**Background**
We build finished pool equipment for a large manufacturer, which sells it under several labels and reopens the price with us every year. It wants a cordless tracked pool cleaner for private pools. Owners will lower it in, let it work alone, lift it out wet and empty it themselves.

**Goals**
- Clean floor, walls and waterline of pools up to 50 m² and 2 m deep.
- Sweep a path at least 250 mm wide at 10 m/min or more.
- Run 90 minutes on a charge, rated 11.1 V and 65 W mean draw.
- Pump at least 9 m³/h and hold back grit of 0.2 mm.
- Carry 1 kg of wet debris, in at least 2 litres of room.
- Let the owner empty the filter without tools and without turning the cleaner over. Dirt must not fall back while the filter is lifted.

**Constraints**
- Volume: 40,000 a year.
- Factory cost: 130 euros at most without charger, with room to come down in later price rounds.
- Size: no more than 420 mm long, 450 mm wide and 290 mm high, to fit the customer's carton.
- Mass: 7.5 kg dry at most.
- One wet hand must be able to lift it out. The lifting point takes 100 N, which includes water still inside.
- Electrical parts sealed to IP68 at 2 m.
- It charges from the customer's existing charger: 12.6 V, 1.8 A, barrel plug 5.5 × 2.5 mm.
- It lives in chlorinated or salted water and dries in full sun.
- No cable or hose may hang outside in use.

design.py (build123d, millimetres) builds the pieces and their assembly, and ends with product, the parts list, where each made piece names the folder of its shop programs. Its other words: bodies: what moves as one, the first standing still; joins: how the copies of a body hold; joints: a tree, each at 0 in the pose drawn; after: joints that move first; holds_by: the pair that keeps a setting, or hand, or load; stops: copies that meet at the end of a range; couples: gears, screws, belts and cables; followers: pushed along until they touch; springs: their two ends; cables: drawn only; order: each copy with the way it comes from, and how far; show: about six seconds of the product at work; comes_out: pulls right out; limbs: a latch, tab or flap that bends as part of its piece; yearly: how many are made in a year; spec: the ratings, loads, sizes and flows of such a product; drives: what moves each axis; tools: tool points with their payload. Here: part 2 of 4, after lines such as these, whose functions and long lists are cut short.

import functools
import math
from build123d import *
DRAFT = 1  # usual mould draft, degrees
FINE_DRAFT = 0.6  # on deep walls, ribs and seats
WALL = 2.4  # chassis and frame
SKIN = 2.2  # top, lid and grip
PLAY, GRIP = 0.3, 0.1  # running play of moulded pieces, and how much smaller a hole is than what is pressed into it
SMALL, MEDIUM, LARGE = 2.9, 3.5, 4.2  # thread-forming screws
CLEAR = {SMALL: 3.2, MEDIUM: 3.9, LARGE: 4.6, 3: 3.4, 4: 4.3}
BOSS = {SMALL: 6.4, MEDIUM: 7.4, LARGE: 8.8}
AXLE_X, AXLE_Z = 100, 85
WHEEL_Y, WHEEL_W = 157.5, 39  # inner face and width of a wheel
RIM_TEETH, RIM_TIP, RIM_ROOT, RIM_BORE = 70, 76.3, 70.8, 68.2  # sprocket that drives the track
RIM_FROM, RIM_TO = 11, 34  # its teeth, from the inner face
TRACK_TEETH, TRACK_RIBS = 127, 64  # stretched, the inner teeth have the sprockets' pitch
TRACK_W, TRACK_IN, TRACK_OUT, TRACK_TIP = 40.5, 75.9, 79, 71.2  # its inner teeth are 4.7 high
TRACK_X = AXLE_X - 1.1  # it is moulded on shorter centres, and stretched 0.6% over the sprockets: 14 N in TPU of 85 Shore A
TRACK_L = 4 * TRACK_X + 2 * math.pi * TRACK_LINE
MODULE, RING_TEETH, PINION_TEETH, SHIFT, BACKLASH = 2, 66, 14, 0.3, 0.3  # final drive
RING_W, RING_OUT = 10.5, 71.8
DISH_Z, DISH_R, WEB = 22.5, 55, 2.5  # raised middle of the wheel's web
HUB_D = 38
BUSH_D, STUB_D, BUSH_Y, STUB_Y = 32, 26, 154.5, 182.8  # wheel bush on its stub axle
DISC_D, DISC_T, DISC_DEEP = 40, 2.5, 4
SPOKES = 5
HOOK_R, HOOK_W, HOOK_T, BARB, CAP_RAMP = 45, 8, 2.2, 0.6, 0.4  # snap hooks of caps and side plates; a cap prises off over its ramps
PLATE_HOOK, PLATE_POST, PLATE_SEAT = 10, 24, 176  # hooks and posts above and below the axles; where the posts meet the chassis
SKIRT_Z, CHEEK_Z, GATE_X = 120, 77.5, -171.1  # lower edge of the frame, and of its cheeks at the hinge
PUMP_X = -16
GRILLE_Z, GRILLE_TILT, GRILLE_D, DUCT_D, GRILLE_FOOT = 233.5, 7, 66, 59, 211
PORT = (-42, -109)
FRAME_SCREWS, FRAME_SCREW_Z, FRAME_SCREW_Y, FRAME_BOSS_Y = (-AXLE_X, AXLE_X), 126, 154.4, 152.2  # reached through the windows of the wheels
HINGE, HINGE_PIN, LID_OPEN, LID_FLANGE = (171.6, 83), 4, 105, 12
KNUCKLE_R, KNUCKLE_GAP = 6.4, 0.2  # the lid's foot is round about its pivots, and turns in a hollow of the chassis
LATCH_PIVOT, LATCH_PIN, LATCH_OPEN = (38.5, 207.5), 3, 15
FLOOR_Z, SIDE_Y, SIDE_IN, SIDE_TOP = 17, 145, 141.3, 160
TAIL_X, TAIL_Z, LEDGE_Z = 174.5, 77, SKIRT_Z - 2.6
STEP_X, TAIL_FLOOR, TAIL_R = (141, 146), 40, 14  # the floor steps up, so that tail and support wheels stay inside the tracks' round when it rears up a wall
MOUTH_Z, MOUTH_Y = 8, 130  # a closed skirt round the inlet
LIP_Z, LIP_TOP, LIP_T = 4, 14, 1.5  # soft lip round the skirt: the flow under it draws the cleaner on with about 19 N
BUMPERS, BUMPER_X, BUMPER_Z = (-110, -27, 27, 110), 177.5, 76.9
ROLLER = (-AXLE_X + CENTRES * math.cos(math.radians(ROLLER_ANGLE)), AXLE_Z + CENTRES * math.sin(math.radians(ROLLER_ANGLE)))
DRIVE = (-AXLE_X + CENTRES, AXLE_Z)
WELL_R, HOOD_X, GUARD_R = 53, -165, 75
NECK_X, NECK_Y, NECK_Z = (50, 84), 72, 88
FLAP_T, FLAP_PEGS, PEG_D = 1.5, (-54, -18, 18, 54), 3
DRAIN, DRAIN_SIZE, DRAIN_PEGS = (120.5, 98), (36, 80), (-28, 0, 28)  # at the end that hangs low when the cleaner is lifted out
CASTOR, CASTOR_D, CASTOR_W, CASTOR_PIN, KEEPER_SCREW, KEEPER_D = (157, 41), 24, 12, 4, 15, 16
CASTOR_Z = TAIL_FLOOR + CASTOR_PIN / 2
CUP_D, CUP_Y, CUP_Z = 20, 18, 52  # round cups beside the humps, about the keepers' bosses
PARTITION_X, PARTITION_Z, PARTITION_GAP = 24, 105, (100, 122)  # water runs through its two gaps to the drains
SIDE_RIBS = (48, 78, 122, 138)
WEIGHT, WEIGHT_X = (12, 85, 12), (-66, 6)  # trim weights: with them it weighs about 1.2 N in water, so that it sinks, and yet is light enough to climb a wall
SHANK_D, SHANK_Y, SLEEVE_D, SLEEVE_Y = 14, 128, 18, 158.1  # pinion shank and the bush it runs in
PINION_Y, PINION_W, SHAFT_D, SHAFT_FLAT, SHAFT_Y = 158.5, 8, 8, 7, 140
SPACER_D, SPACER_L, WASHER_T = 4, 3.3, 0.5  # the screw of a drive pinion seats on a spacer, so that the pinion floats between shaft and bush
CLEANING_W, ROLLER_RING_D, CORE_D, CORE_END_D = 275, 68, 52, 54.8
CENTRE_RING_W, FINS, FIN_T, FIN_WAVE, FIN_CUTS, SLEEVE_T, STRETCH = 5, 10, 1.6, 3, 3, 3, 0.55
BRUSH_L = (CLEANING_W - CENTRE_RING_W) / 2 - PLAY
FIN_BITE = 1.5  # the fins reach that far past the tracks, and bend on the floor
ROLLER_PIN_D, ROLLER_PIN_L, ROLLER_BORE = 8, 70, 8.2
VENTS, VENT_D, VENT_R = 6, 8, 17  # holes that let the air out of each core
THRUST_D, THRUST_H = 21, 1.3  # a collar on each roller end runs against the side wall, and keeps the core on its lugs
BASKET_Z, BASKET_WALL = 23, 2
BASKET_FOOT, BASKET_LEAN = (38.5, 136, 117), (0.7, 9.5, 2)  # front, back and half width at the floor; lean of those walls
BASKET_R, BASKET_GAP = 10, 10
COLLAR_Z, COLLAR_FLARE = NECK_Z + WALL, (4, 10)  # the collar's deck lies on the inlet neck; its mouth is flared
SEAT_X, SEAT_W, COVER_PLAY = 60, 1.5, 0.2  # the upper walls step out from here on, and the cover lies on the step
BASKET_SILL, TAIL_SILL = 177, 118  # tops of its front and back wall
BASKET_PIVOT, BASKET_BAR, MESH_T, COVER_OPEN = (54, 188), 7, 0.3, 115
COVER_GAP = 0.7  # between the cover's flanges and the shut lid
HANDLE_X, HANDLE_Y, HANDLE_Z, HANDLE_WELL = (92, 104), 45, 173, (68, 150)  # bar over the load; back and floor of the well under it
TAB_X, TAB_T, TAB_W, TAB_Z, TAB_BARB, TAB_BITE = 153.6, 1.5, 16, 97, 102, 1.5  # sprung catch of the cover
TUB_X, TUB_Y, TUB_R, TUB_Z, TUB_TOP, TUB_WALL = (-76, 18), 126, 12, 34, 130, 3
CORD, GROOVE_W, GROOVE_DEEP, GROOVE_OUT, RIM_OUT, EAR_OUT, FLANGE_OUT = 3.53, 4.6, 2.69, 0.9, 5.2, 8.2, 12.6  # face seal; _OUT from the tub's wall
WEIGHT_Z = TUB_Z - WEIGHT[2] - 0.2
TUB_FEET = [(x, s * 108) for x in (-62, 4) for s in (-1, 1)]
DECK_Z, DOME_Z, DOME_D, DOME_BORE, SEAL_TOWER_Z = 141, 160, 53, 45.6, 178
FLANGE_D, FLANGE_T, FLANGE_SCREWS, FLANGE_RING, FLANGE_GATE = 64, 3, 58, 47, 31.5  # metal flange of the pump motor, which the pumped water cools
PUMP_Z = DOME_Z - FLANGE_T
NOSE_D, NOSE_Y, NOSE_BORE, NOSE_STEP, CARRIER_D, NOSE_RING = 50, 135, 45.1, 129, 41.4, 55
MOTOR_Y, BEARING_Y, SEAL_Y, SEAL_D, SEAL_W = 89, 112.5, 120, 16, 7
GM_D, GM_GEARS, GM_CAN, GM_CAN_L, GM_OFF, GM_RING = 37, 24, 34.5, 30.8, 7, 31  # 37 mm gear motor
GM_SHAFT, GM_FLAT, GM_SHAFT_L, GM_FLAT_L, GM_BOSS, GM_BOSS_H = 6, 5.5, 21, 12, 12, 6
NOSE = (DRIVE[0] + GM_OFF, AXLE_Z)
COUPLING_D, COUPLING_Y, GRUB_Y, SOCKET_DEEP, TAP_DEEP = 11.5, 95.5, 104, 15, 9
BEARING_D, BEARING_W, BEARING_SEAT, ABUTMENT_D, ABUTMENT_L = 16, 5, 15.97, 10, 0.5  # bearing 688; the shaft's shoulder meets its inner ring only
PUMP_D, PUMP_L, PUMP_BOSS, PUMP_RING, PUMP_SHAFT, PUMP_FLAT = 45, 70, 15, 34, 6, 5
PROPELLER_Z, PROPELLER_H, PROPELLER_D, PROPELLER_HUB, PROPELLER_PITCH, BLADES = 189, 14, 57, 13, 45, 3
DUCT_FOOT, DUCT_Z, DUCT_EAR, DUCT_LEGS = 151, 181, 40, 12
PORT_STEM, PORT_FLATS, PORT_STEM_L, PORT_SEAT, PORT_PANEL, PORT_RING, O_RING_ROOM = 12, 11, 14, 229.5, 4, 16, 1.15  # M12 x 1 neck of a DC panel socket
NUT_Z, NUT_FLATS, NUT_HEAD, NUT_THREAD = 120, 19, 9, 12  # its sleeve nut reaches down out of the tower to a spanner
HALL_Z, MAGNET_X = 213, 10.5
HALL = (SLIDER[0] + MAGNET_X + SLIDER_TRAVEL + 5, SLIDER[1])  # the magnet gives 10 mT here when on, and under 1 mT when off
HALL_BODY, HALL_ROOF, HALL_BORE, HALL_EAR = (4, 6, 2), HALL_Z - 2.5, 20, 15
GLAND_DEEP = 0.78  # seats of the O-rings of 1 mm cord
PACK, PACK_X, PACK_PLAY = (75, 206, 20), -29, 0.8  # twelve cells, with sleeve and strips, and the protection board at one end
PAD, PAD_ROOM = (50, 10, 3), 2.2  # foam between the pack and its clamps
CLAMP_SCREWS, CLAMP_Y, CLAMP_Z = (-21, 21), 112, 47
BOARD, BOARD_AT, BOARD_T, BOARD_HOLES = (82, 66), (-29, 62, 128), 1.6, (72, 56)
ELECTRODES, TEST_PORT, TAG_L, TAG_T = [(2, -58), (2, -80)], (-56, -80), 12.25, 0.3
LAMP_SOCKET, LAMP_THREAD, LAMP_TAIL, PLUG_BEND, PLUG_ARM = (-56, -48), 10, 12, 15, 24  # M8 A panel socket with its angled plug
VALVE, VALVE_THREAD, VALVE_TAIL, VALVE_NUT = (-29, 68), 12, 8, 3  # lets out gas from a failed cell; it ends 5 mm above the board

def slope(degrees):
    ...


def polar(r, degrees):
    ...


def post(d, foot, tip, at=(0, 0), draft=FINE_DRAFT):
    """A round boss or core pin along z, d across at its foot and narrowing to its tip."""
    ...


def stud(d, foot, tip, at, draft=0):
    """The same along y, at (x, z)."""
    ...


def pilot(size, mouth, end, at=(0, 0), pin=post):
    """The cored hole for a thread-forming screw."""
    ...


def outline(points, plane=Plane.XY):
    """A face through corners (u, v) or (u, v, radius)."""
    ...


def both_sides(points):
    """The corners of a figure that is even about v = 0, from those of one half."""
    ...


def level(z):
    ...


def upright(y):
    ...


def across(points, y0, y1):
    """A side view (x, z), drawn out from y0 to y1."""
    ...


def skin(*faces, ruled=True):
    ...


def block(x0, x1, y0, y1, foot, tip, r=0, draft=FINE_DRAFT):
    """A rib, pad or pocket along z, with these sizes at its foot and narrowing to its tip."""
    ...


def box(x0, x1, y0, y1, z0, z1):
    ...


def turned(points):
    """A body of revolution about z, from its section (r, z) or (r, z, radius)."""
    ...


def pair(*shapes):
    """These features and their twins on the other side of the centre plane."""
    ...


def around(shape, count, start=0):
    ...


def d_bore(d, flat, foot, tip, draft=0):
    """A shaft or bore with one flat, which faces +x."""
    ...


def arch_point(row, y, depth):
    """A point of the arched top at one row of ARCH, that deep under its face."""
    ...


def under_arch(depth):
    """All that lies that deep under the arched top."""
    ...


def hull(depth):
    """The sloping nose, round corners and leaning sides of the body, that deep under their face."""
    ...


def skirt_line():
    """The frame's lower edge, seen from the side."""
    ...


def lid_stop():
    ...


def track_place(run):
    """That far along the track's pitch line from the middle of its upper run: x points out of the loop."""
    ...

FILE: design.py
def make_track():
    with BuildPart() as track:
        with BuildSketch():
            SlotCenterToCenter(2 * TRACK_X, 2 * TRACK_OUT)
            SlotCenterToCenter(2 * TRACK_X, 2 * TRACK_IN, mode=Mode.SUBTRACT)
        extrude(amount=TRACK_W)
        rib = Solid.extrude(outline(both_sides([(TRACK_OUT - 1, 1.9), (AXLE_Z, 1)])), (0, 0, TRACK_W))
        rib &= across([(TRACK_OUT - 1, 0.3), (AXLE_Z, 0.6, 2), (AXLE_Z, TRACK_W - 1.5, 4), (TRACK_OUT - 1, TRACK_W - 0.2)], -3, 3)
        tooth = Solid.extrude(outline(both_sides([(TRACK_TIP, 0.9), (TRACK_IN + 0.5, 1.8)]), level(RIM_FROM + 0.5)), (0, 0, RIM_TO - RIM_FROM - 0.5))
        handle_end = -TRACK_L / 4
        add([track_place(k * TRACK_L / TRACK_RIBS) * rib for k in range(TRACK_RIBS)]
            + [track_place(handle_end + k * TRACK_L / TRACK_TEETH) * tooth for k in range(TRACK_TEETH)])
    return track.part


def on_side(s, at, y, turn=0):
    """Lays a piece's z outward on the near (-1) or far (1) side, its origin at (x, z) and that far out, turned as seen from the near side."""
    return Location((at[0], s * y, at[1]), (-s * 90, 0, -s * turn))


def gear_outline(teeth, thick, root, tip, z):
    """Involute teeth of that thickness on the pitch circle, one of them on +x."""
    pitch = MODULE * teeth / 2
    base = pitch * math.cos(math.radians(20))
    unroll = lambda r: math.tan(a := math.acos(min(base / r, 1))) - a
    half = lambda r: math.degrees(thick / (2 * pitch) + unroll(pitch) - unroll(r))
    start, edges = max(root, base), []
    radii = start, (start + tip) / 2, tip
    for k in range(teeth):
        at = lambda r, side, step=0: Vector(*polar(r, (k + step) * 360 / teeth + side * half(r)), z)
        rise, fall = [at(r, -1) for r in radii], [at(r, 1) for r in reversed(radii)]
        edges += [Edge.make_three_point_arc(*rise), Edge.make_line(rise[-1], fall[0]), Edge.make_three_point_arc(*fall), Edge.make_line(at(root, 1), at(root, -1, 1))]
        if root < base:
            edges += [Edge.make_line(at(root, -1), rise[0]), Edge.make_line(fall[-1], at(root, 1))]
    return Face(Wire(edges))


def tooth_thickness(play):
    return MODULE * (math.pi / 2 + 2 * SHIFT * slope(20)) + play


def make_wheel():
    """All four are alike: a ring gear inside, a sprocket for the track outside."""
    floor, dish, bore, r = RING_W + WEB, DISH_Z + WEB, BUSH_D / 2 + 0.25, MODULE * (RING_TEETH / 2 + SHIFT)
    lean = lambda h: h * slope(FINE_DRAFT)
    with BuildPart() as wheel:
        add(turned([(RING_OUT - 0.2, 0), (RING_OUT, RIM_FROM - 2.4), (RIM_TIP, RIM_FROM - 2.4), (RIM_TIP, RIM_FROM), (RIM_ROOT, RIM_FROM),
                    (RIM_ROOT - 0.3, WHEEL_W), (RIM_BORE + 0.4, WHEEL_W), (RIM_BORE, floor), (DISH_R + 2.6, floor), (DISH_R + 1, dish),
                    (HUB_D / 2 - 1, dish), (HUB_D / 2 - 1, DISH_Z), (DISH_R - 1.2, DISH_Z), (DISH_R + 0.4, RING_W), (60, RING_W), (60, 0)]))
        add(skin(*(gear_outline(RING_TEETH, tooth_thickness(BACKLASH / 2 + 2 * e), r - 0.9 * MODULE + e, r + 1.25 * MODULE + e, z)
                   for z, e in ((-0.5, lean(RING_W + 0.5)), (RING_W, 0)))), mode=Mode.SUBTRACT)
        add(turned([(bore - lean(dish), dish), (bore, 0.6), (bore + 0.6, 0), (HUB_D / 2 - 0.25, 0), (HUB_D / 2 + 0.02, dish)]))
        tooth = skin(*(outline(both_sides([(RIM_ROOT - 1, 1.9 - e), (RIM_TIP - 0.1 - e, 1 - e)]), level(z)) for z, e in ((RIM_FROM - 0.5, 0), (RIM_TO, lean(RIM_TO - RIM_FROM)))))
        add(around(tooth, RIM_TEETH) + around(block(HUB_D / 2 - 1, DISH_R + 1, -0.9, 0.9, DISH_Z + 0.5, 14), SPOKES)
            + around(block(DISH_R + 0.8, RIM_BORE + 1, -0.9, 0.9, floor - 0.5, dish - 1), 2 * SPOKES))
        window = Solid.extrude(outline(both_sides([(24, 7, 3), (HOOK_R + 0.05, 17, 4)]), level(DISH_Z - 1)), (0, 0, WEB + 2))
        add(around(window, SPOKES, 180 / SPOKES), mode=Mode.SUBTRACT)
    return wheel.part


def make_wheel_bush():
    length, flange = STUB_Y - BUSH_Y, WHEEL_Y - BUSH_Y - PLAY
    with BuildPart() as bush:
        add([post(DISC_D, 0, flange, draft=0), post(BUSH_D, flange, length)])
        add(post(STUB_D + 0.15, 0, length), mode=Mode.SUBTRACT)
        add(box(STUB_D / 2 - 2.3, STUB_D / 2 + 1, -1.5, 1.5, length - 3, length))  # lug in the stub's notch
    return bush.part


def make_wheel_disc():
    cup = STUB_D / 2 - 3.1
    with BuildPart() as disc:
        add(turned([(CLEAR[LARGE] / 2, -DISC_DEEP), (cup - 0.6, -DISC_DEEP), (cup, 0), (DISC_D / 2, 0), (DISC_D / 2 - 0.2, DISC_T), (cup - 2.2, DISC_T),
                    (cup - 2.8, DISC_T - DISC_DEEP), (CLEAR[LARGE] / 2, DISC_T - DISC_DEEP)]))
        add(box(0.5 - STUB_D / 2, 1.2 - cup, -1.5, 1.5, -2.8, 0.5))  # lug in the stub's second notch, so that the wheel can't undo the screw
    return disc.part


def shank_r(y):
    return SHANK_D / 2 - (PINION_Y - y) * slope(FINE_DRAFT)


def make_pinion():
    """Drives a wheel, or is driven by it for a roller half; its origin is the end of its shank."""
    foot, socket, r = PINION_Y - SHANK_Y, SHAFT_Y - SHANK_Y, MODULE * (PINION_TEETH / 2 + SHIFT)
    with BuildPart() as pinion:
        Cone(shank_r(SHANK_Y), SHANK_D / 2, foot, align=(Align.CENTER, Align.CENTER, Align.MIN))
        chamfer(pinion.edges().group_by(Axis.Z)[0], 0.6)
        extrude(gear_outline(PINION_TEETH, tooth_thickness(-BACKLASH / 2), r - 1.25 * MODULE, r + MODULE, foot), PINION_W, dir=(0, 0, 1))
        add([post(19, foot + PINION_W, foot + 2.5), post(8.6, foot + 3, socket + 3), post(SPACER_D + 0.5, 0, foot, draft=0),
             d_bore(SHAFT_D + 0.4, SHAFT_FLAT + 0.4, 0, socket, FINE_DRAFT)], mode=Mode.SUBTRACT)
    return pinion.part


def make_pinion_bush():
    with BuildPart() as bush:  # its origin is its outer face
        add(turned([(SHANK_D / 2 + PLAY / 2, -0.5), (SHANK_D / 2 + 0.65, 0), (11, 0), (11, -2), (SLEEVE_D / 2 - 0.06, -2), (SLEEVE_D / 2 - 0.14, -9.4),
                    (SLEEVE_D / 2 - 0.6, -10), (shank_r(SLEEVE_Y - 10) + PLAY / 2, -10)]))
        add(box(-10.7, 0.7 - SLEEVE_D / 2, -1.5, 1.5, -4.5, -1.5))  # lug in the seat's notch; the pinion keeps the bush in
    return bush.part


def chassis_rooms(grow=0):
    """The tub, open upward, and the roller's well, open downward."""
    (x, z), floor = ROLLER, FLOOR_Z + WALL - grow
    wedge = lambda z0, y, z1: block(-210, 210, -y, y, z0, z1, 0, -FINE_DRAFT)
    r = WELL_R + WALL - grow
    (x0, x1), wall = STEP_X, WALL - grow
    tub = across([(x + r + 0.8, floor, 1.5), (x0 - 0.8 * wall, floor, 0.8), (x1 - 0.8 * wall, TAIL_FLOOR + wall, 1 + wall), (TAIL_X - wall - 0.6, TAIL_FLOOR + wall, TAIL_R - wall),
                  (TAIL_X - wall + 1, TAIL_Z + 60), (TAIL_X, 200), (HOOD_X + WALL - 1 - grow, 200),
                  (HOOD_X + WALL + 0.3 - grow, z + r), (x + r - 0.2, z + r, r - 1)], -150, 150)
    well = across([(x + WELL_R + 0.9, 10), (x + WELL_R - 0.2, z + WELL_R, WELL_R - 1), (HOOD_X + 0.3, z + WELL_R, 2), (HOOD_X - 0.1, LEDGE_Z), (-200, LEDGE_Z), (-200, 10)], -150, 150)
    return tub & wedge(floor - 1, SIDE_IN + grow, 205), well & wedge(125, SIDE_IN - 0.3, 10)


def castor_well(grow):
    """The room of a support wheel, open downward."""
    (x, y), r, w = CASTOR, CASTOR_D / 2 + 1.5 + grow, CASTOR_W / 2 + 0.5 + grow
    drum = turned([(0, -w - 0.4), (r, -w, 0.8 + grow), (r, w, 0.8 + grow), (0, w + 0.4)]).rotate(Axis.X, 90).translate((x, y, CASTOR_Z))
    return drum + block(x - r - 0.1, x + 10, y - w - 0.45, y + w + 0.45, CASTOR_Z + 0.5, FLOOR_Z + 2, 0.8 + grow, -FINE_DRAFT)


def castor_cups():
    spots = [(CASTOR[0], CASTOR[1] + s * CUP_Y) for s in (-1, 1)]
    return [post(CUP_D, TAIL_FLOOR, CUP_Z, at) - post(CUP_D - 3.4, TAIL_FLOOR, CUP_Z, at, -FINE_DRAFT) for at in spots]


def chassis_side():
    """The chassis's outline, seen from the side."""
    seat = SKIRT_Z - 0.1
    return [(-AXLE_X, FLOOR_Z), (STEP_X[0], FLOOR_Z, 3), (STEP_X[1], TAIL_FLOOR, 1), (TAIL_X - 0.6, TAIL_FLOOR, TAIL_R), (TAIL_X, TAIL_Z), (160, TAIL_Z), (159.4, 108), (150, 128), (136, 135),
            (111, SIDE_TOP), (-140, SIDE_TOP), (-158, seat), (HOOD_X - 0.1, seat), (HOOD_X + 0.5, AXLE_Z)]


def ledge(e, y):
    """Section of the ledge under the frame's skirt, which makes the pump draw through the inlet."""
    _, (x0, _), (x1, _), _ = skirt_line()
    return outline([(-180, SKIRT_Z - 0.1 - e), (x0 - 0.1 - e, SKIRT_Z - 0.1 - e), (x1 - e, TAIL_Z - 0.1 - e), (TAIL_X - 0.5 - e, TAIL_Z - 0.1 - e),
                    (TAIL_X - 0.5 - e, TAIL_Z - 2.6 + e), (x1 - 1.6 + e, TAIL_Z - 2.6 + e), (x0 - 1.6 + e, LEDGE_Z + e), (-180, LEDGE_Z + e)], upright(y))


def weight_bed(x):
    """A rim and three ribs on the floor; the motor unit keeps the weight down in them."""
    floor, a, b = FLOOR_Z + WALL, WEIGHT[0] / 2 + PLAY, WEIGHT[1] / 2 + PLAY
    rim = block(x - a - 1.8, x + a + 1.8, -b - 1.8, b + 1.8, floor - 1, floor + 9, 2) - block(x - a, x + a, -b, b, floor - 1, floor + 9, 0, -FINE_DRAFT)
    return [rim, *(block(x - a - 0.8, x + a + 0.8, y - 0.9, y + 0.9, floor - 1, WEIGHT_Z) for y in (-40, 0, 40))]


def make_trim_weight():
    with BuildPart() as weight:
        Box(*WEIGHT, align=(Align.CENTER, Align.CENTER, Align.MIN))
    return weight.part


def make_chassis():
    floor, seat = FLOOR_Z + WALL, SKIRT_Z - 0.1
    (x0, x1), (cx, cy), (dx, dy), (gap_from, gap_to) = NECK_X, CASTOR, DRAIN, PARTITION_GAP
    axles = [(e * AXLE_X, AXLE_Z) for e in (-1, 1)]
    with BuildPart() as chassis:
        add(across(chassis_side(), -SIDE_Y, SIDE_Y))
        add(stud(2 * GUARD_R, -SIDE_Y, SIDE_Y, axles[0]) & box(-200, -AXLE_X, -150, 150, FLOOR_Z, seat))
        side = skin(ledge(0, SIDE_Y), ledge(12 * slope(FINE_DRAFT), SIDE_Y + 12))
        add([part & hull(0.6) for part in (*pair(side), box(-180, HOOD_X + 1, -SIDE_Y, SIDE_Y, LEDGE_Z, seat))])
        add(chassis_rooms(), mode=Mode.SUBTRACT)
        # inlet neck, partition, ribs, the basket's rails, the skirt under the floor, humps, bumpers and seats of the motor unit
        add([block(x0, x1, -NECK_Y, NECK_Y, floor - 1, NECK_Z, 4, DRAFT),
             *(block(PARTITION_X - 1.6, PARTITION_X + 1.6, y0, y1, floor - 1, PARTITION_Z) for y0, y1 in ((-143.5, -gap_to), (-gap_from, gap_from), (gap_to, 143.5))),
             block(x0 - 15, x1 + 17, -MOUTH_Y, MOUTH_Y, FLOOR_Z + 1, MOUTH_Z, 6) - block(x0 - 13, x1 + 15, 2 - MOUTH_Y, MOUTH_Y - 2, FLOOR_Z + 1, MOUTH_Z, 4, -FINE_DRAFT),
             post(4.3, FLOOR_Z + 1, MOUTH_Z, (x0 - 12.5, 0)),
             *pair(*(block(x - 1.6, x + 1.6, 136, 144.2, floor - 1, 120) for x in SIDE_RIBS), block(42, 113, 90.1, 91.9, floor - 1, BASKET_Z),
                   *(part & chassis_rooms(WALL / 2)[0] for part in (castor_well(SKIN), *castor_cups())), block(cx - 4.3, cx + 4.3, cy - 14, cy + 14, TAIL_FLOOR + 1, CASTOR_Z + 4.3),
                   *(post(BOSS[SMALL], TAIL_FLOOR + 1, TAIL_FLOOR + 11, (cx, cy + s * KEEPER_SCREW)) for s in (-1, 1))),
             *(across([(TAIL_X - 1.5, 62), (BUMPER_X - 0.3, 68, 4), (BUMPER_X, BUMPER_Z, 1), (TAIL_X - 1, BUMPER_Z)], y - 1.5, y + 1.5) for y in BUMPERS),
             *(post(BOSS[LARGE] + 3.8, floor - 1, floor + 3, at) for at in TUB_FEET), *(part for x in WEIGHT_X for part in weight_bed(x))])
        add([block(x0 + SKIN, x1 - SKIN, SKIN - NECK_Y, NECK_Y - SKIN, FLOOR_Z, NECK_Z - WALL, 1.8, DRAFT),
             block(x0 + 4, x1 - 4, 4 - NECK_Y, NECK_Y - 4, NECK_Z - 5, NECK_Z + 1, 1.5, 0), stud(2 * (KNUCKLE_R + KNUCKLE_GAP), -142.5, 142.5, HINGE),
             *pair(castor_well(0), *(pilot(SMALL, TAIL_FLOOR, TAIL_FLOOR + 9, (cx, cy + s * KEEPER_SCREW)) for s in (-1, 1)),
                   across([(cx - 2.1, 30), (cx + 2.1, 30), (cx + 2.1, CASTOR_Z + 2.1, 2), (cx - 2.1, CASTOR_Z + 2.1, 2)], cy - 12.2, cy + 12.2),
                   *(block(dx + x - 2.5, dx + x + 2.5, dy - 35, dy + 35, FLOOR_Z - 1, floor + 1, 2, 0) for x in (-4, 4, 12)),
                   *(post(PEG_D, FLOOR_Z - 1, floor + 1, (dx - DRAIN_SIZE[0] / 2 + 5, dy + y), 0) for y in DRAIN_PEGS)),
             *(post(BOSS[LARGE] + 0.4, floor, floor + 4, at, -2) for at in TUB_FEET), *(post(CLEAR[LARGE], FLOOR_Z, floor, at, 0) for at in TUB_FEET)], mode=Mode.SUBTRACT)
        # on each side wall: stub axles with their collars and ribs, seats of the pinion bushes, bosses for the frame and the lid's stop pin, and posts for the side plate
        posts = [(0, AXLE_Z + s * PLATE_POST) for s in (-1, 1)]
        root = STUB_D + 2 * (BUSH_Y - SIDE_Y) * slope(FINE_DRAFT)
        tube = lambda d, bore, tip, at: stud(d, SIDE_Y, tip, at, FINE_DRAFT) - stud(bore, SIDE_Y, tip, at, -FINE_DRAFT)
        add(pair(*(part for at in axles for part in (tube(36, 31.6, BUSH_Y, at), tube(root, root - 6, STUB_Y, at), stud(BOSS[LARGE], SIDE_Y, STUB_Y - DISC_DEEP, at, FINE_DRAFT))),
                 *(on_side(1, at, SIDE_Y, a) * block(17, 60, -0.9, 0.9, 0, 6) for at in axles for a in (180, 270, 315)),
                 *(stud(SLEEVE_D + 5, SIDE_Y, SLEEVE_Y - 2, at, FINE_DRAFT) for at in (DRIVE, ROLLER)),
                 *(stud(BOSS[MEDIUM], SIDE_Y, FRAME_BOSS_Y, (x, FRAME_SCREW_Z), FINE_DRAFT) for x in FRAME_SCREWS), stud(8.4, SIDE_Y, FRAME_BOSS_Y, lid_stop(), FINE_DRAFT),
                 *(part for at in posts for part in (stud(11, SIDE_Y, PLATE_SEAT, at, FINE_DRAFT), stud(7.9, PLATE_SEAT, PLATE_SEAT + 5, at, 2)))))
        add(pair(*(part for at in axles for part in (pilot(LARGE, STUB_Y - DISC_DEEP, SIDE_Y, at, stud), on_side(1, at, STUB_Y) * block(-16, 16, -1.75, 1.75, 0, -3.2, 0, DRAFT))),
                 *(part for at in (DRIVE, ROLLER) for part in (stud(SLEEVE_D, SLEEVE_Y - 10.5, SLEEVE_Y, at), stud(SHANK_D + 2, 140, SLEEVE_Y, at),
                                                                  box(at[0] - 13, at[0], SLEEVE_Y - 4.8, SLEEVE_Y, at[1] - 1.65, at[1] + 1.65))),
                 stud(HINGE_PIN - GRIP, 140, FRAME_BOSS_Y, lid_stop()),
                 *(pilot(MEDIUM, FRAME_BOSS_Y, SIDE_Y - 1, (x, FRAME_SCREW_Z), stud) for x in FRAME_SCREWS), *(stud(5, PLATE_SEAT + 5, SIDE_Y, at, FINE_DRAFT) for at in posts),
                 *(box(-5.4, 5.4, 140, SIDE_Y, AXLE_Z + s * (PLATE_HOOK - 2.6), AXLE_Z + s * (PLATE_HOOK + 0.05)) for s in (-1, 1))), mode=Mode.SUBTRACT)
    return chassis.part


def flap(x, y, pegs):
    """A rubber flap with pull-through pegs at x = 0, which point up through a wall."""
    peg = turned([(0, 0), (PEG_D / 2, 0), (PEG_D / 2, WALL), (PEG_D / 2 + 0.6, WALL), (0.7, WALL + 2.6), (0, WALL + 2.6)])
    with BuildPart() as piece:
        add(block(-5, x - 5, -y / 2, y / 2, 0, -FLAP_T, 2.5, 0))
        add([Pos(0, at) * peg for at in pegs])
    return piece.part


def make_inlet_flap():
    return flap(NECK_X[1] - NECK_X[0] - 3, 2 * NECK_Y - 3, FLAP_PEGS)  # it shuts the basket's collar, and keeps the dirt in when the basket is lifted


def make_drain_flap():
    return flap(*DRAIN_SIZE, DRAIN_PEGS)


def make_skirt_lip():
    """A soft band glued round the outside of the inlet's skirt, which halves the gap over the floor."""
    (x0, x1), t = NECK_X, LIP_T
    with BuildPart() as lip:
        add(block(x0 - 15 - t, x1 + 17 + t, -MOUTH_Y - t, MOUTH_Y + t, LIP_TOP, LIP_Z, 7.5))
        add(block(x0 - 15, x1 + 17, -MOUTH_Y, MOUTH_Y, FLOOR_Z + 1, LIP_Z - 1, 5.7), mode=Mode.SUBTRACT)
    return lip.part


def make_support_wheel():
    r, w = CASTOR_D / 2, CASTOR_W / 2
    with BuildPart() as wheel:
        add(turned([(CASTOR_PIN / 2 + 0.12, -w), (4.2, -w), (4.4, -1.1), (r - 2.4, -1.1), (r - 2.2, -w), (r - 0.2, -w, 1), (r, 0),
                    (r - 0.2, w, 1), (r - 2.2, w), (r - 2.4, 1.1), (4.4, 1.1), (4.2, w), (CASTOR_PIN / 2 + 0.12, w)]))
    return wheel.part


def make_axle_keeper():
    """A disc under each end of a support wheel's pin."""
    with BuildPart() as keeper:
        with BuildSketch():
            Circle(KEEPER_D / 2)
            Circle(CLEAR[SMALL] / 2, mode=Mode.SUBTRACT)
        extrude(amount=-WALL)
    return keeper.part


def core_form(under=0):
    """The outside of a roller core with its three keys, or the bore that is stretched over it."""
    cone = Solid.make_cone(CORE_D / 2 - under, CORE_END_D / 2 - under, BRUSH_L)
    key = skin(*(outline(both_sides([(d / 2 - 1, w), (d / 2 + 1.2, w)]), level(z)) for z, d, w in ((0, CORE_D, 0.6), (BRUSH_L, CORE_END_D, 1.9))))
    return cone + around(key, 3, 60)


def make_roller_core():
    with BuildPart() as core:
        add(core_form())
        add(post(CORE_END_D - 2 * SKIN, BRUSH_L, SKIN), mode=Mode.SUBTRACT)
        add(post(ROLLER_PIN_D + 5, 1, ROLLER_PIN_L / 2 - 3))
        add([post(ROLLER_BORE, 0, 40, draft=0), post(4.2, 0, 3, (16, 0), 0), *around(box(20, 30, -3.1, 3.1, BRUSH_L - 3.1, BRUSH_L), 3)], mode=Mode.SUBTRACT)
    return core.part

def make_roller_end():
    """Its origin is the face that meets the core."""
    r, top, foot = CORE_END_D / 2 - SKIN - 0.2, SHAFT_Y - CLEANING_W / 2, SHANK_Y - CLEANING_W / 2 - 0.2
    with BuildPart() as end:
        add(turned([(0, foot - 2), (SHANK_D / 2 + 2.1, foot - 2), (SHANK_D / 2 + 2.3, 0), (r - 2.2, 0), (r - 2, -10), (r - 0.5, -10), (r - 0.1, -9), (r, 0),
                    (ROLLER_RING_D / 2, 0), (ROLLER_RING_D / 2, top, 0.8), (THRUST_D / 2 + 0.2, top), (THRUST_D / 2, top + THRUST_H),
                    (shank_r(SHAFT_Y) + 0.5, top + THRUST_H), (shank_r(SHAFT_Y) + 0.08, top), (shank_r(SHANK_Y) + 0.06, foot), (0, foot)]))
        add(around(box(r - 1, CORE_END_D / 2 - 0.1, -3, 3, -3, 0), 3) + [d_bore(SHAFT_D + 0.06, SHAFT_FLAT + 0.06, foot, top, FINE_DRAFT)])
        add([pilot(SMALL, top, foot), *around(post(VENT_D, 0, top, (VENT_R, 0), 0), VENTS)], mode=Mode.SUBTRACT)
    return end.part


def make_centre_ring():
    r, w = ROLLER_RING_D / 2, CENTRE_RING_W / 2
    with BuildPart() as ring:
        add(turned([((ROLLER_PIN_D - GRIP) / 2, -w), (6.4, -w), (6.5, -1.1), (r - 2.6, -1.1), (r - 2.5, -w), (r, -w, 0.8),
                    (r, w, 0.8), (r - 2.5, w), (r - 2.6, 1.1), (6.5, 1.1), (6.4, w), ((ROLLER_PIN_D - GRIP) / 2, w)]))
        add(post(3.9, 1, w + 2.5, (16, 0)))  # turns with the near half
    return ring.part


def make_brush():
    length, fins = BRUSH_L / (FIN_CUTS + 1), []
    for k in range(FINS):
        for n in range(FIN_CUTS + 1):
            z0, z1, bow = n * length + 0.8, (n + 1) * length - 0.8, FIN_WAVE * (-1) ** (n + k)
            lean = math.degrees(2 * math.atan(2 * bow / (z1 - z0)))
            line = ((-bow / 2, z0, -lean), (bow / 2, (z0 + z1) / 2, 0), (-bow / 2, z1, lean))
            arcs = [[Vector(CORE_D / 2 + 1.8, y, z) + Vector(0, *polar(s * FIN_T / 2, a)) for y, z, a in line] for s in (-1, 1)]
            face = Face(Wire([*(Edge.make_three_point_arc(*arc) for arc in arcs), Edge.make_line(arcs[0][0], arcs[1][0]), Edge.make_line(arcs[0][2], arcs[1][2])]))
            fins.append(Solid.extrude(face, (ROLLER[1] + FIN_BITE - CORE_D / 2 - 1.8, 0, 0)).rotate(Axis.Z, k * 360 / FINS))
    with BuildPart() as brush:
        add([Solid.make_cone(CORE_D / 2 + SLEEVE_T, CORE_END_D / 2 + SLEEVE_T, BRUSH_L), *fins])
        add(core_form(STRETCH), mode=Mode.SUBTRACT)
    return brush.part


def basket_wall(which, z, depth):
    """Where the front (0), back (1) or side (2) of the basket lies at that height, that deep inside."""
    out = -1 if which == 0 else 1
    return BASKET_FOOT[which] + out * ((z - BASKET_Z) * slope(BASKET_LEAN[which]) - depth / math.cos(math.radians(BASKET_LEAN[which])))


def basket_form(depth, foot=None):
    return skin(*(outline(both_sides([(basket_wall(k, z, depth), basket_wall(2, z, depth), BASKET_R - depth) for k in (0, 1)]), level(z))
                  for z in (foot or BASKET_Z + depth, 225)))


def mesh_field(which, grow):
    """The field of windows in the front, back (y, z) or side (x, z) of the basket."""
    if which == 2:
        return [(51 - grow, 37 - grow), (124 + grow, 37 - grow), (138 + grow, 123 + grow), (50 - grow, 180 + 1.7 * grow)]
    top = (BASKET_SILL, TAIL_SILL)[which] - 11
    return [(-102 - grow, 37 - grow), (102 + grow, 37 - grow), (104 + grow, top + grow), (-104 - grow, top + grow)]


def mesh_face(which):
    """A mesh panel where it lies, flush with the inside of its wall."""
    at = lambda u, z: (u, basket_wall(2, z, BASKET_WALL), z) if which == 2 else (basket_wall(which, z, BASKET_WALL), u, z)
    return Face(Wire.make_polygon([at(*p) for p in mesh_field(which, 3)]))


def mesh_plane(which):
    lean, out = math.radians(BASKET_LEAN[which]), Vector([(-1, 0, 0), (1, 0, 0), (0, 1, 0)][which])
    return Plane(mesh_face(which).center(), x_dir=Vector(0, 0, 1).cross(out), z_dir=out * math.cos(lean) - Vector(0, 0, math.sin(lean)))


def mesh(which):
    with BuildPart() as panel:
        extrude(mesh_plane(which).to_local_coords(mesh_face(which)), MESH_T, dir=(0, 0, 1))
    return panel.part


def make_front_mesh():
    return mesh(0)


def make_back_mesh():
    return mesh(1)


def make_side_mesh():
    return mesh(2)


def mesh_places():
    """Front, back, far side and near side; the near panel is the far one turned over."""
    side = mesh_plane(2)
    near = Plane((side.origin.X, -side.origin.Y, side.origin.Z), x_dir=side.x_dir, z_dir=(0, side.z_dir.Y, -side.z_dir.Z)).offset(-MESH_T)
    return [mesh_plane(0).location, mesh_plane(1).location, side.location, near.location]


def basket_windows(which):
    """The openings of one wall, drawn out the way that their slide leaves."""
    bar = BASKET_BAR / 2
    if which == 2:
        field = across(mesh_field(2, 0), 110, 130)
        return field - [box(85.5, 85.5 + 2 * bar, 0, 150, 0, 250), box(0, 200, 0, 150, 103 - bar, 103 + bar)]
    field = Solid.extrude(outline(mesh_field(which, 0), Plane.YZ.offset((30, 130)[which])), ((15, 35)[which], 0, 0))
    z = (103, 71)[which]
    return field - [box(0, 200, -150, 150, z - bar, z + bar), *(box(0, 200, y - bar, y + bar, 0, 250) for y in (-53, 0, 53))]


def collar(grow, foot, top):
    """The bore that drops over the inlet neck, grown by a wall."""
    (x0, x1), (flare, high) = NECK_X, COLLAR_FLARE
    sections = ((foot, flare * (1 - (foot - BASKET_Z) / high)), (BASKET_Z + high, 0), (top, 0))
    return skin(*(outline(both_sides([(x0 - e, NECK_Y + e, 3.7 + e), (x1 + e, NECK_Y + e, 3.7 + e)]), level(z))
                  for z, out in sections for e in [0.8 + grow + out - (z - BASKET_Z) * slope(DRAFT)]))


def over_cover(depth, start):
    """All that lies above the cover's face, or above what is that deep under it, from x = start to the tail."""
    line = cover_line(depth)
    return across([(start, line[0][1]), *line[1:-1], (180, line[-1][1]), (180, 230), (start - 0.5, 230)], -150, 150)


def cover_room(play, start):
    """Between the upper side walls, above the step that the cover lies on."""
    sides = Solid.extrude(outline([(s * basket_wall(2, z, BASKET_WALL - SEAT_W + play), z) for s, z in ((1, 100), (1, 235), (-1, 235), (-1, 100))], Plane.YZ), (200, 0, 0))
    return sides & over_cover(BASKET_WALL, start)


def make_basket():
    (x0, x1), pz = NECK_X, BASKET_PIVOT[1]
    with BuildPart() as basket:
        add(basket_form(0))
        line = [arch_point(row, 121, BASKET_GAP + 2.6) for row in range(4, 12)]
        corners = [line[-1], Vector(200, 121, 230), Vector(20, 121, 230), line[0]]
        over = Face(Wire([Edge.make_spline(line), *(Edge.make_line(a, b) for a, b in zip(corners, corners[1:]))])).translate((0, -13, 0))
        add(pair(Solid.extrude(over, (0, 25, 0)) & basket_form(-3.5) & box(46, 200, 0, 150, 110, 250)))  # rims
        add(basket_form(-SEAT_W) & over_cover(2 * BASKET_WALL + 1, SEAT_X - BASKET_WALL))
        add(box(0, 180, -150, 150, 108, 250) - under_arch(BASKET_GAP), mode=Mode.SUBTRACT)
        add(pair(stud(8, 120, basket_wall(2, pz, -3), BASKET_PIVOT)))
        add([basket_form(BASKET_WALL), cover_room(0, SEAT_X)], mode=Mode.SUBTRACT)
        # collar round the inlet neck, with the port and peg holes of the flap; barb for the cover's catch
        root, tip = basket_wall(1, TAB_BARB, 1), TAB_X + TAB_BITE
        add([collar(BASKET_WALL, BASKET_Z + 1, COLLAR_Z), across([(root, TAB_BARB), (tip, TAB_BARB + 0.1), (tip, TAB_BARB + 1), (root + 0.8, TAB_BARB + 4.5)], -3, 3)])
        add([collar(0, BASKET_Z, NECK_Z), block(x0 + 10, x1 - 4.5, 4.5 - NECK_Y, NECK_Y - 4.5, NECK_Z - 1, COLLAR_Z, 1.5, 0), *(post(PEG_D, NECK_Z - 1, COLLAR_Z, (x0 + 6.5, y), 0) for y in FLAP_PEGS),
             stud(LATCH_PIN - GRIP, -130, 130, BASKET_PIVOT), box(25, 45, -105, 105, BASKET_SILL + BASKET_WALL, 230)], mode=Mode.SUBTRACT)
        add([*basket_windows(0).solids(), *basket_windows(1).solids(), *pair(*basket_windows(2).solids())], mode=Mode.SUBTRACT)
        add([place * mesh(min(k, 2)) for k, place in enumerate(mesh_places())], mode=Mode.SUBTRACT)
    return basket.part


def cover_line(depth):
    """Side view of the basket's cover: flat under the finger pocket, then down along the lid."""
    z = BASKET_SILL + BASKET_WALL + 0.2 - depth
    return [(36, z), (93 - 0.4 * depth, z, 30 - depth), (133 - 0.8 * depth, 145 - 0.6 * depth, 60 - depth), (149 - 0.6 * depth, TAIL_SILL + BASKET_WALL - depth, 1 + depth), (156, TAIL_SILL + BASKET_WALL - depth)]


def handle_well(grow):
    """Room for the fingers under the handle: open upward and towards the tail."""
    (x, z), y = HANDLE_WELL, HANDLE_Y + grow
    plan = skin(*(outline(both_sides([(60, y + e - 0.6), (150, y + e + 0.9)]), level(h)) for h, e in ((140, -0.3), (190, 0.5))))
    return plan & across([(x - grow - 0.6, 185), (x - grow, z - grow, 10 + grow), (150, z - grow - 1.4), (150, 185)], -60, 60)


def make_basket_cover():
    px, pz = BASKET_PIVOT
    with BuildPart() as cover:
        add(across([*cover_line(0), *reversed(cover_line(BASKET_WALL))], -130, 130))
        wide = Pos(0, 0, -1) * cover_room(2 * COVER_PLAY, SEAT_X + 6) & basket_form(-4)
        add(basket_form(BASKET_WALL + COVER_PLAY) + wide, mode=Mode.INTERSECT)
        # flanges stiffen it and carry its pivots; by them the shut lid keeps cover and basket down, which would float
        crest = [(p.X, p.Z) for p in (arch_point(row, 118, SKIN + COVER_GAP) for row in (8, 7))]
        side = across([(px - 4.5, 125), (142.5, 125), (142, 144), *crest, (82, pz + 4), (px - 4, pz + 4, 3.5)], 100, 130)
        side -= across([(30, 100), (30, cover_line(1)[0][1]), *cover_line(1)[1:], (156, 100)], 90, 140)
        line = [(40, 119.9), (93, 119.9), (150, 117.3)]
        wall = skin(*(outline([*((x, y - e) for x, y in line), *((x, y - 3.6 + e) for x, y in reversed(line))], level(z)) for z, e in ((124, 0), (194, 70 * slope(FINE_DRAFT)))))
        add(pair(side & wall))
        # the handle: a hollow bar across a well, with a cheek at each end
        (h0, h1), top = HANDLE_X, cover_line(0)[0][1]
        outer = across([(20, 100), (20, top), (h1 + 2, top, 3), (h1 + 26, HANDLE_WELL[1] - 4), (h1 + 26, 100)], -60, 60)
        add([handle_well(BASKET_WALL) & outer, block(60, 140, -HANDLE_Y - 2.9, HANDLE_Y + 2.9, HANDLE_WELL[1] - 4, 185) & outer & over_cover(BASKET_WALL / 2, SEAT_X)])
        add(handle_well(0), mode=Mode.SUBTRACT)
        add(across([(h0, HANDLE_Z), (h1, HANDLE_Z + 0.2, 3), (h1, top), (h0 + 0.1, top)], -HANDLE_Y - 1.5, HANDLE_Y + 1.5))
        add(block(h0 + BASKET_WALL, h1 - BASKET_WALL, -HANDLE_Y, HANDLE_Y, top, HANDLE_Z + BASKET_WALL + 0.1, 1, DRAFT), mode=Mode.SUBTRACT)
        # the catch: a tab whose window snaps over the basket's barb
        add(block(TAB_X, TAB_X + TAB_T + 0.3, -TAB_W / 2, TAB_W / 2, TAIL_SILL + 1, TAB_Z))
        add(box(TAB_X - 1, TAB_X + 5, -4, 4, TAB_BARB - 0.1, TAB_BARB + 8), mode=Mode.SUBTRACT)
        add(stud(LATCH_PIN + PLAY, -130, 130, BASKET_PIVOT), mode=Mode.SUBTRACT)
    return cover.part


def tub_block(out, foot, tip, draft=0):
    """The plan of the tub at its rim, grown by out."""
    return block(TUB_X[0] - out, TUB_X[1] + out, -TUB_Y - out, TUB_Y + out, foot, tip, TUB_R + out, draft)


def tub_screws():
    (x0, x1), slant = TUB_X, (TUB_R + EAR_OUT) / math.sqrt(2) - TUB_R
    ends = [(x0 - slant, TUB_Y + slant), (x1 + slant, TUB_Y + slant), (-9, TUB_Y + EAR_OUT)]
    return [(x, 44 * k) for x in (x0 - EAR_OUT, x1 + EAR_OUT) for k in range(-2, 3)] + [(x, s * y) for x, y in ends for s in (-1, 1)]


def clamp_screws():
    return [(PACK_X + x, s * CLAMP_Y) for s in (-1, 1) for x in CLAMP_SCREWS]


def nose_screws():
    """From the middle of a nose."""
    return [polar(NOSE_RING / 2, a) for a in (45, 135, 225, 315)]


def make_tub():
    floor, foot = TUB_Z + TUB_WALL, FLOOR_Z + WALL
    (x, z), rim, key = NOSE, TUB_TOP - GROOVE_DEEP - 2.2, NOSE_BORE / 2 - 0.2
    ears = [(x + u, z + v) for u, v in nose_screws()]
    with BuildPart() as tub:
        add([tub_block(0, TUB_TOP, TUB_Z, DRAFT), tub_block(RIM_OUT, TUB_TOP, rim, DRAFT), tub_block(FLANGE_OUT, TUB_TOP, TUB_TOP - TUB_WALL), *pair(stud(NOSE_D + 0.2, 120, NOSE_Y, NOSE, FINE_DRAFT), *(stud(BOSS[SMALL] + 0.3, 120, NOSE_Y, at, FINE_DRAFT) for at in ears)),
             *(post(BOSS[MEDIUM] + 0.4, TUB_TOP, TUB_TOP - 12, at) for at in tub_screws()), *(post(BOSS[LARGE] + 0.3, TUB_Z + 1, foot, at) for at in TUB_FEET)])
        add([tub_block(-TUB_WALL, TUB_TOP, floor, DRAFT),
             tub_block(GROOVE_OUT + GROOVE_W / 2, TUB_TOP, TUB_TOP - GROOVE_DEEP) - tub_block(GROOVE_OUT - GROOVE_W / 2, TUB_TOP, TUB_TOP - GROOVE_DEEP)], mode=Mode.SUBTRACT)
        # bosses of the battery clamps, and ribs that bed the pack
        add([*(post(BOSS[MEDIUM], floor - 1, CLAMP_Z, at) for at in clamp_screws()),
             *(block(*sorted((PACK_X + s * (PACK[0] / 2 + PACK_PLAY), PACK_X + s * 44)), y - 1, y + 1, floor - 1, floor + 14) for s in (-1, 1) for y in (-70, 0, 70))])
        add([*pair(stud(CARRIER_D + 0.3, 115, NOSE_Y, NOSE), stud(NOSE_BORE, NOSE_STEP, NOSE_Y, NOSE), stud(NOSE_BORE + 0.9, NOSE_Y, NOSE_Y - 1, NOSE, 35), box(x - 2.1, x + 2.1, NOSE_STEP - 3, NOSE_STEP, z - key, z + key),
                   *(pilot(SMALL, NOSE_Y, NOSE_Y - 8.5, at, stud) for at in ears)),
             *(pilot(MEDIUM, TUB_TOP, TUB_TOP - 13, at) for at in tub_screws()), *(pilot(MEDIUM, CLAMP_Z, floor, at) for at in clamp_screws()),
             *(pilot(LARGE, foot, TUB_Z + 0.5, at) for at in TUB_FEET)], mode=Mode.SUBTRACT)
    return tub.part


def make_tub_seal():
    """A 3.53 mm cord, as moulded; its origin lies in its middle plane."""
    (x0, x1), e = TUB_X, GROOVE_OUT
    with BuildPart() as seal:
        with BuildSketch(Plane.XZ):
            with Locations((x1 + e, 0)):
                Circle(CORD / 2)
        sweep(path=outline(both_sides([(x0 - e, TUB_Y + e, TUB_R + e), (x1 + e, TUB_Y + e, TUB_R + e)])).outer_wire())
    return seal.part


def board_screws():
    return [(BOARD_AT[0] + a * BOARD_HOLES[0] / 2, BOARD_AT[1] + b * BOARD_HOLES[1] / 2) for a in (-1, 1) for b in (-1, 1)]


def pump_screws():
    return [(PUMP_X, s * PUMP_RING / 2) for s in (-1, 1)]


def duct_screws():
    return [(PUMP_X, s * DUCT_EAR) for s in (-1, 1)]


def flange_screws():
    return [(PUMP_X + u, v) for u, v in (polar(FLANGE_SCREWS / 2, a) for a in (45, 135, 225, 315))]


def hall_screw():
    return HALL[0] + HALL_EAR, HALL[1]


def port_neck(play, foot, tip):
    """The neck of the charging socket, with the two flats that keep it from turning with the cap."""
    half = (PORT_FLATS + play) / 2
    return post(PORT_STEM + play, foot, tip, draft=0) & box(-10, 10, -half, half, foot, tip)


def make_tub_cover():
    plate, ceiling, pump = TUB_TOP + TUB_WALL, DECK_Z - TUB_WALL, (PUMP_X, 0)
    (x0, x1), ear = TUB_X, hall_screw()
    with BuildPart() as cover:
        add([tub_block(FLANGE_OUT, TUB_TOP, plate), tub_block(0, plate - 1, DECK_Z, DRAFT),
             post(DOME_D, DECK_Z - 1, PUMP_Z, pump), *(post(BOSS[SMALL] + 0.3, DECK_Z - 1, PUMP_Z, at) for at in flange_screws()),
             post(27.5, DECK_Z - 1, PORT_SEAT, PORT),
             post(25, DECK_Z - 1, HALL_Z, HALL), *(post(BOSS[SMALL] + 0.3, DECK_Z - 1, DUCT_FOOT, at) for at in duct_screws())])
        add([tub_block(-TUB_WALL, TUB_TOP, ceiling, DRAFT), post(DOME_BORE, PUMP_Z, ceiling, pump, -FINE_DRAFT), *(pilot(SMALL, PUMP_Z, PUMP_Z - 12, at) for at in flange_screws()),
             post(21.7, ceiling, PORT_SEAT - PORT_PANEL, PORT), Pos(*PORT) * port_neck(0.2, PORT_SEAT, PORT_SEAT - PORT_PANEL), post(HALL_BORE, ceiling, HALL_ROOF, HALL)], mode=Mode.SUBTRACT)
        # bosses of the board, the Hall switch's holder and the leak-test plug; ribs that guide the cover into the tub
        add([*(post(BOSS[SMALL] + 0.3, ceiling + 1, BOARD_AT[2], at) for at in board_screws()), post(10, ceiling + 1, DECK_Z - 8, TEST_PORT), post(BOSS[SMALL] + 0.3, ceiling + 1, TUB_TOP, ear),
             *(across([(x - s * 2, ceiling + 1), (x - s * 2, TUB_TOP), (x - s * 3.2, TUB_TOP), (x - s * 3.6, TUB_TOP - 3), (x - s * 6, TUB_TOP - 3), (x - s * 6.4, ceiling + 1)], y - 0.9, y + 0.9)
               for x, s in ((x0, -1), (x1, 1)) for y in (-104, 104))])
        sealed = [(at, DECK_Z) for at in (*ELECTRODES, TEST_PORT)]
        add([*(post(CLEAR[MEDIUM], TUB_TOP, plate, at, 0) for at in tub_screws()), *(pilot(SMALL, BOARD_AT[2], ceiling, at) for at in board_screws()),
             *(pilot(SMALL, DUCT_FOOT, DECK_Z, at) for at in duct_screws()), pilot(SMALL, TUB_TOP, ceiling + 0.5, ear), post(5, DECK_Z - 2, TUB_TOP, TEST_PORT, 0),
             post(LAMP_THREAD + 0.2, DECK_Z, TUB_TOP, LAMP_SOCKET, 0), post(LAMP_THREAD + 2.4, DECK_Z, DECK_Z - GLAND_DEEP, LAMP_SOCKET, 0),
             post(VALVE_THREAD + 0.2, DECK_Z, TUB_TOP, VALVE, 0), post(VALVE_THREAD + 2.4, DECK_Z, DECK_Z - GLAND_DEEP, VALVE, 0),
             *(hole for at, z in sealed for hole in (post(CLEAR[4], z, z - 4, at, 0), post(6.6, z, z - GLAND_DEEP, at, 0)))], mode=Mode.SUBTRACT)
    return cover.part


def make_pump_flange():
    """Carries the pump motor, on thermal paste, and its two lip seals in a bore of 16 H8. Its origin lies on the motor's face."""
    top, floor, r, groove = SEAL_TOWER_Z - PUMP_Z, SEAL_TOWER_Z - PUMP_Z - 2 * SEAL_W - 0.5, SEAL_D / 2, FLANGE_RING / 2
    with BuildPart() as flange:
        add(turned([(PUMP_BOSS / 2 + 0.25, 0), (groove - 0.1, 0), (groove + 0.05, O_RING_ROOM), (groove + 1.95, O_RING_ROOM), (groove + 2.1, 0), (FLANGE_D / 2, 0), (FLANGE_D / 2 - 0.15, FLANGE_T),
                    (r + 3.4, FLANGE_T, 1), (r + 2.9, top), (r + 0.6, top), (r, top - 1), (r, floor), (PUMP_SHAFT / 2 + 1.5, floor), (PUMP_SHAFT / 2 + 1.7, 4), (PUMP_BOSS / 2 + 0.05, 4, 0.5)]))
        add([post(CLEAR[SMALL] + 0.2, 0, FLANGE_T, (x - PUMP_X, y), 2) for x, y in flange_screws()], mode=Mode.SUBTRACT)
        add(block(FLANGE_GATE, FLANGE_D, -10, 10, 0, FLANGE_T, 0, -2), mode=Mode.SUBTRACT)  # flat for the gate
        add([hole for _, y in pump_screws() for hole in (post(CLEAR[4] + 0.2, 0, FLANGE_T, (0, y), 2), post(6.6, FLANGE_T, FLANGE_T - GLAND_DEEP, (0, y), 3))], mode=Mode.SUBTRACT)
    return flange.part


def make_socket_nut():
    """A long nut, M12 x 1, with the socket's leads inside it. Its origin is the end of its hexagon."""
    top, root = PORT_SEAT - PORT_PANEL - NUT_Z, PORT_STEM - 1
    hexagon = lambda flats, z: outline([polar(flats / math.sqrt(3), 60 * k) for k in range(6)], level(z))
    with BuildPart() as nut:
        add([skin(hexagon(NUT_FLATS, 0), hexagon(NUT_FLATS - 0.2, NUT_HEAD)), post(NUT_FLATS - 0.3, NUT_HEAD, top)])
        add([post(root, top - NUT_THREAD - 2, 0, draft=-FINE_DRAFT), post(root, top, top - NUT_THREAD - 2, draft=0), post(PORT_STEM, top, top - NUT_THREAD, draft=0)], mode=Mode.SUBTRACT)
    return nut.part


def make_hall_holder():
    """A tube that fits the tower and holds the Hall switch in a pocket under its roof. Its origin lies level with the end of its screw's boss."""
    (x, y, z), top, d = HALL_BODY, HALL_ROOF - 0.2 - TUB_TOP, HALL_BORE - 0.1
    with BuildPart() as holder:
        add([post(d, -2, top - z), block(0, HALL_EAR + 4, -4, 4, -2, 0, 3.9, 0), block(-x / 2 - 1.6, x / 2 + 1.6, -y / 2 - 1.6, y / 2 + 1.6, top - z, top, 1)])
        add([post(d - 3.2, -2, top - z - 1.6), box(-x / 2 - 0.1, x / 2 + 0.1, -y / 2 - 0.1, y / 2 + 0.1, top - z, top),
             box(-x / 2, x / 2, -0.9, 0.9, top - z - 2, top), post(CLEAR[SMALL], -2, 0, (HALL_EAR, 0), 0)], mode=Mode.SUBTRACT)
    return holder.part


def clamp_corner():
    """The inside of a battery clamp's angle, from its origin."""
    return PACK[1] / 2 + PAD_ROOM - CLAMP_Y, TUB_Z + TUB_WALL + PACK[2] + PAD_ROOM - CLAMP_Z


def make_battery_pad():
    with BuildPart() as pad:
        Box(*PAD, align=(Align.CENTER, Align.CENTER, Align.MIN))
    return pad.part


def make_battery_clamp():
    """Its origin lies between its screws, on their bosses; +y points away from the pack."""
    edge, top = clamp_corner()
    lip = edge - PAD[1] - 7
    section = [(5, 0), (edge, 0), (edge - 0.15, top), (lip, top), (lip, top + WALL), (edge + WALL - 0.15, top + WALL, 2), (edge + WALL, WALL, 1), (5, WALL)]
    with BuildPart() as clamp:
        extrude(outline(section, Plane.YZ), CLAMP_SCREWS[1] + 6, both=True)
        add([post(CLEAR[MEDIUM], 0, WALL, (x, 0), 0) for x in CLAMP_SCREWS], mode=Mode.SUBTRACT)
    return clamp.part


def motor_screws():
    """Four of the gear motor's six holes, from the middle of its gearbox."""
    return [polar(GM_RING / 2, a) for a in (60, 120, 240, 300)]


def make_motor_carrier():
    """Its origin is the middle of the face that the gear motor is screwed to."""
    step, r = NOSE_STEP - MOTOR_Y, CARRIER_D / 2
    with BuildPart() as carrier:
        add(turned([(0, 0), (r - 0.9, 0), (r - 0.42, 0.5), (r, step), (NOSE_BORE / 2 - 0.2, step), (NOSE_BORE / 2 - 0.2, step + 2.5), (r - 1.8, step + 2.5), (r - 2.25, TUB_WALL), (0, TUB_WALL)]))
        add(box(-2, 2, r - 1, NOSE_BORE / 2 - 0.5, step - 2.8, step))  # key against the motor's torque
        add([post(GM_BOSS + 0.05, 0, TUB_WALL, (-GM_OFF, 0), 0), box(17, 20.8, -1.55, 1.55, step + 0.5, step + 3), *(post(CLEAR[3], 0, TUB_WALL, at, 0) for at in motor_screws())], mode=Mode.SUBTRACT)
    return carrier.part


def make_seal_housing():
    """Holds the drive shaft's bearing and lip seal; its origin lies on the nose's end."""
    foot, shaft = NOSE_STEP + 2.5 - NOSE_Y, (-GM_OFF, 0)
    with BuildPart() as housing:
        add(turned([(0, foot), (20.6, foot), (21, foot + 0.4), (21, 0), (25, 0), (25, 2.5), (18.7, 2.5), (18.5, foot + 2.4), (0, foot + 2.4)]))
        add([post(SEAL_D + 5.2, foot, BEARING_Y - NOSE_Y, shaft), *around(block(20, NOSE_RING / 2 + 3.8, -3.8, 3.8, 2.5, 0, 3.4, 0), 4, 45)])
        # a spigot with six crush ribs, and a key, in the motor's carrier line the bearing up with the motor's shaft
        r = CARRIER_D / 2 - 2.2
        add([turned([(r - 2, foot + 1), (r, foot + 1), (r, foot), (r - 0.06, foot - 4.4), (r - 0.6, foot - 5), (r - 1.9, foot - 5)]), box(r - 1, 20.5, -1.5, 1.5, foot + 1, foot - 1.8),
             *around(post(1.4, foot, foot - 4.4, (r - 0.27, 0), 1.5), 6, 30)])
        add([post(CLEAR[SMALL], 0, 2.5, at, 0) for at in nose_screws()], mode=Mode.SUBTRACT)
        add([post(SEAL_D + 0.7, 0, SEAL_Y + SEAL_W - NOSE_Y, shaft, 2), post(SEAL_D, 0, SEAL_Y - NOSE_Y, shaft, 0), post(13.4, 0, BEARING_Y - NOSE_Y, shaft, 0), post(BEARING_SEAT, BEARING_Y - NOSE_Y, BEARING_Y + BEARING_W - NOSE_Y, shaft, 0)], mode=Mode.SUBTRACT)
    return housing.part


def make_drive_shaft():
    """Sits on the gear motor's shaft and carries the pinion; its origin is the mouth of its socket."""
    shoulder, end = BEARING_Y - COUPLING_Y, SHAFT_Y - COUPLING_Y
    with BuildPart() as shaft:
        with BuildSketch(Plane.XZ):
            Polygon((0, 0), (COUPLING_D / 2, 0), (COUPLING_D / 2, shoulder - ABUTMENT_L), (ABUTMENT_D / 2, shoulder - ABUTMENT_L), (ABUTMENT_D / 2, shoulder),
                    (SHAFT_D / 2, shoulder), (SHAFT_D / 2, end - 0.7), (SHAFT_D / 2 - 0.7, end), (0, end), align=None)
        revolve()
        add([post(GM_SHAFT + 0.03, 0, SOCKET_DEEP, draft=0), post(3, end, end - TAP_DEEP, draft=0), post(2.5, end, end - TAP_DEEP - 3, draft=0),
             box(SHAFT_FLAT - SHAFT_D / 2, 10, -5, 5, SHANK_Y - COUPLING_Y - 0.3, end), Solid.make_cylinder(1.5, 6, Plane.YZ.shift_origin((0, 0, GRUB_Y - COUPLING_Y)))], mode=Mode.SUBTRACT)
    return shaft.part


def blade_chord(r):
    """Leading and trailing edge (y, z) of a blade at that radius."""
    rise, half = math.atan(PROPELLER_PITCH / (2 * math.pi * r)), 5.5 + 0.3 * r
    return [(s * half * math.cos(rise), PROPELLER_H / 2 - s * half * math.sin(rise)) for s in (1, -1)]


def blade_radii():
    return [PROPELLER_HUB / 2 - 2, 12, 20, PROPELLER_D / 2 + 0.5]


def make_propeller():
    """Turns anticlockwise from above; its origin lies on the shoulder of the motor's shaft."""
    sections = []
    for r in blade_radii():
        (y0, z0), (y1, z1) = blade_chord(r)
        t = 1.5 - r / 50
        corners = [Vector(r, y0, z0 - 0.55), Vector(r, y0, z0 + 0.55), Vector(r, y1, z1 + 0.55), Vector(r, y1, z1 - 0.55)]
        sections.append(Wire([Edge.make_line(*corners[:2]), Edge.make_three_point_arc(corners[1], (r, 0, PROPELLER_H / 2 + t), corners[2]),
                              Edge.make_line(*corners[2:]), Edge.make_three_point_arc(corners[3], (r, 0, PROPELLER_H / 2 - t), corners[0])]))
    with BuildPart() as propeller:
        add(around(Solid.make_loft(sections) & post(PROPELLER_D, -5, 20, draft=0), BLADES))
        add(post(PROPELLER_HUB, 0, PROPELLER_H + 2.5))
        add([d_bore(PUMP_SHAFT + 0.33, PUMP_FLAT + 0.33, 0, PROPELLER_H, FINE_DRAFT), post(CLEAR[3], 0, 20, draft=0)], mode=Mode.SUBTRACT)
    return propeller.part


def duct_cage():
    """The room inside the duct's legs."""
    return skin(*(outline([polar(DUCT_D / 2 + out, k * 360 / DUCT_LEGS) for k in range(DUCT_LEGS)], level(z)) for z, out in ((0, 4.7), (DUCT_Z - DUCT_FOOT, 4.2))))


def make_pump_duct():
    """Stands on the tub's cover on a cage of legs; its origin lies on the pump's axis, at its feet."""
    mouth, top, r = DUCT_Z - DUCT_FOOT, GRILLE_FOOT - 2 * PLAY - DUCT_FOOT, DUCT_D / 2
    with BuildPart() as duct:
        add([post(2 * r + 14, 0, WALL, draft=0), block(-4.5, 4.5, -DUCT_EAR - 4.5, DUCT_EAR + 4.5, 0, WALL, 4.4, 0),
             *around(skin(*(outline(both_sides([(r, w), (out, w)]), level(z)) for z, w, out in ((1, 1.4, r + 6.5), (mouth + 12, 0.9, r + 4)))), DUCT_LEGS, 180 / DUCT_LEGS)])
        add(duct_cage(), mode=Mode.SUBTRACT)
        add(post(2 * r + 5.6, mouth, top, draft=1))
        add(turned([(0, mouth - 1), (r + 2.5, mouth - 1), (r + 0.3, mouth + 3, 4), (r, top + 1), (0, top + 1)]), mode=Mode.SUBTRACT)
        add([post(CLEAR[SMALL], 0, WALL, (0, s * DUCT_EAR), 0) for s in (-1, 1)], mode=Mode.SUBTRACT)
    return duct.part
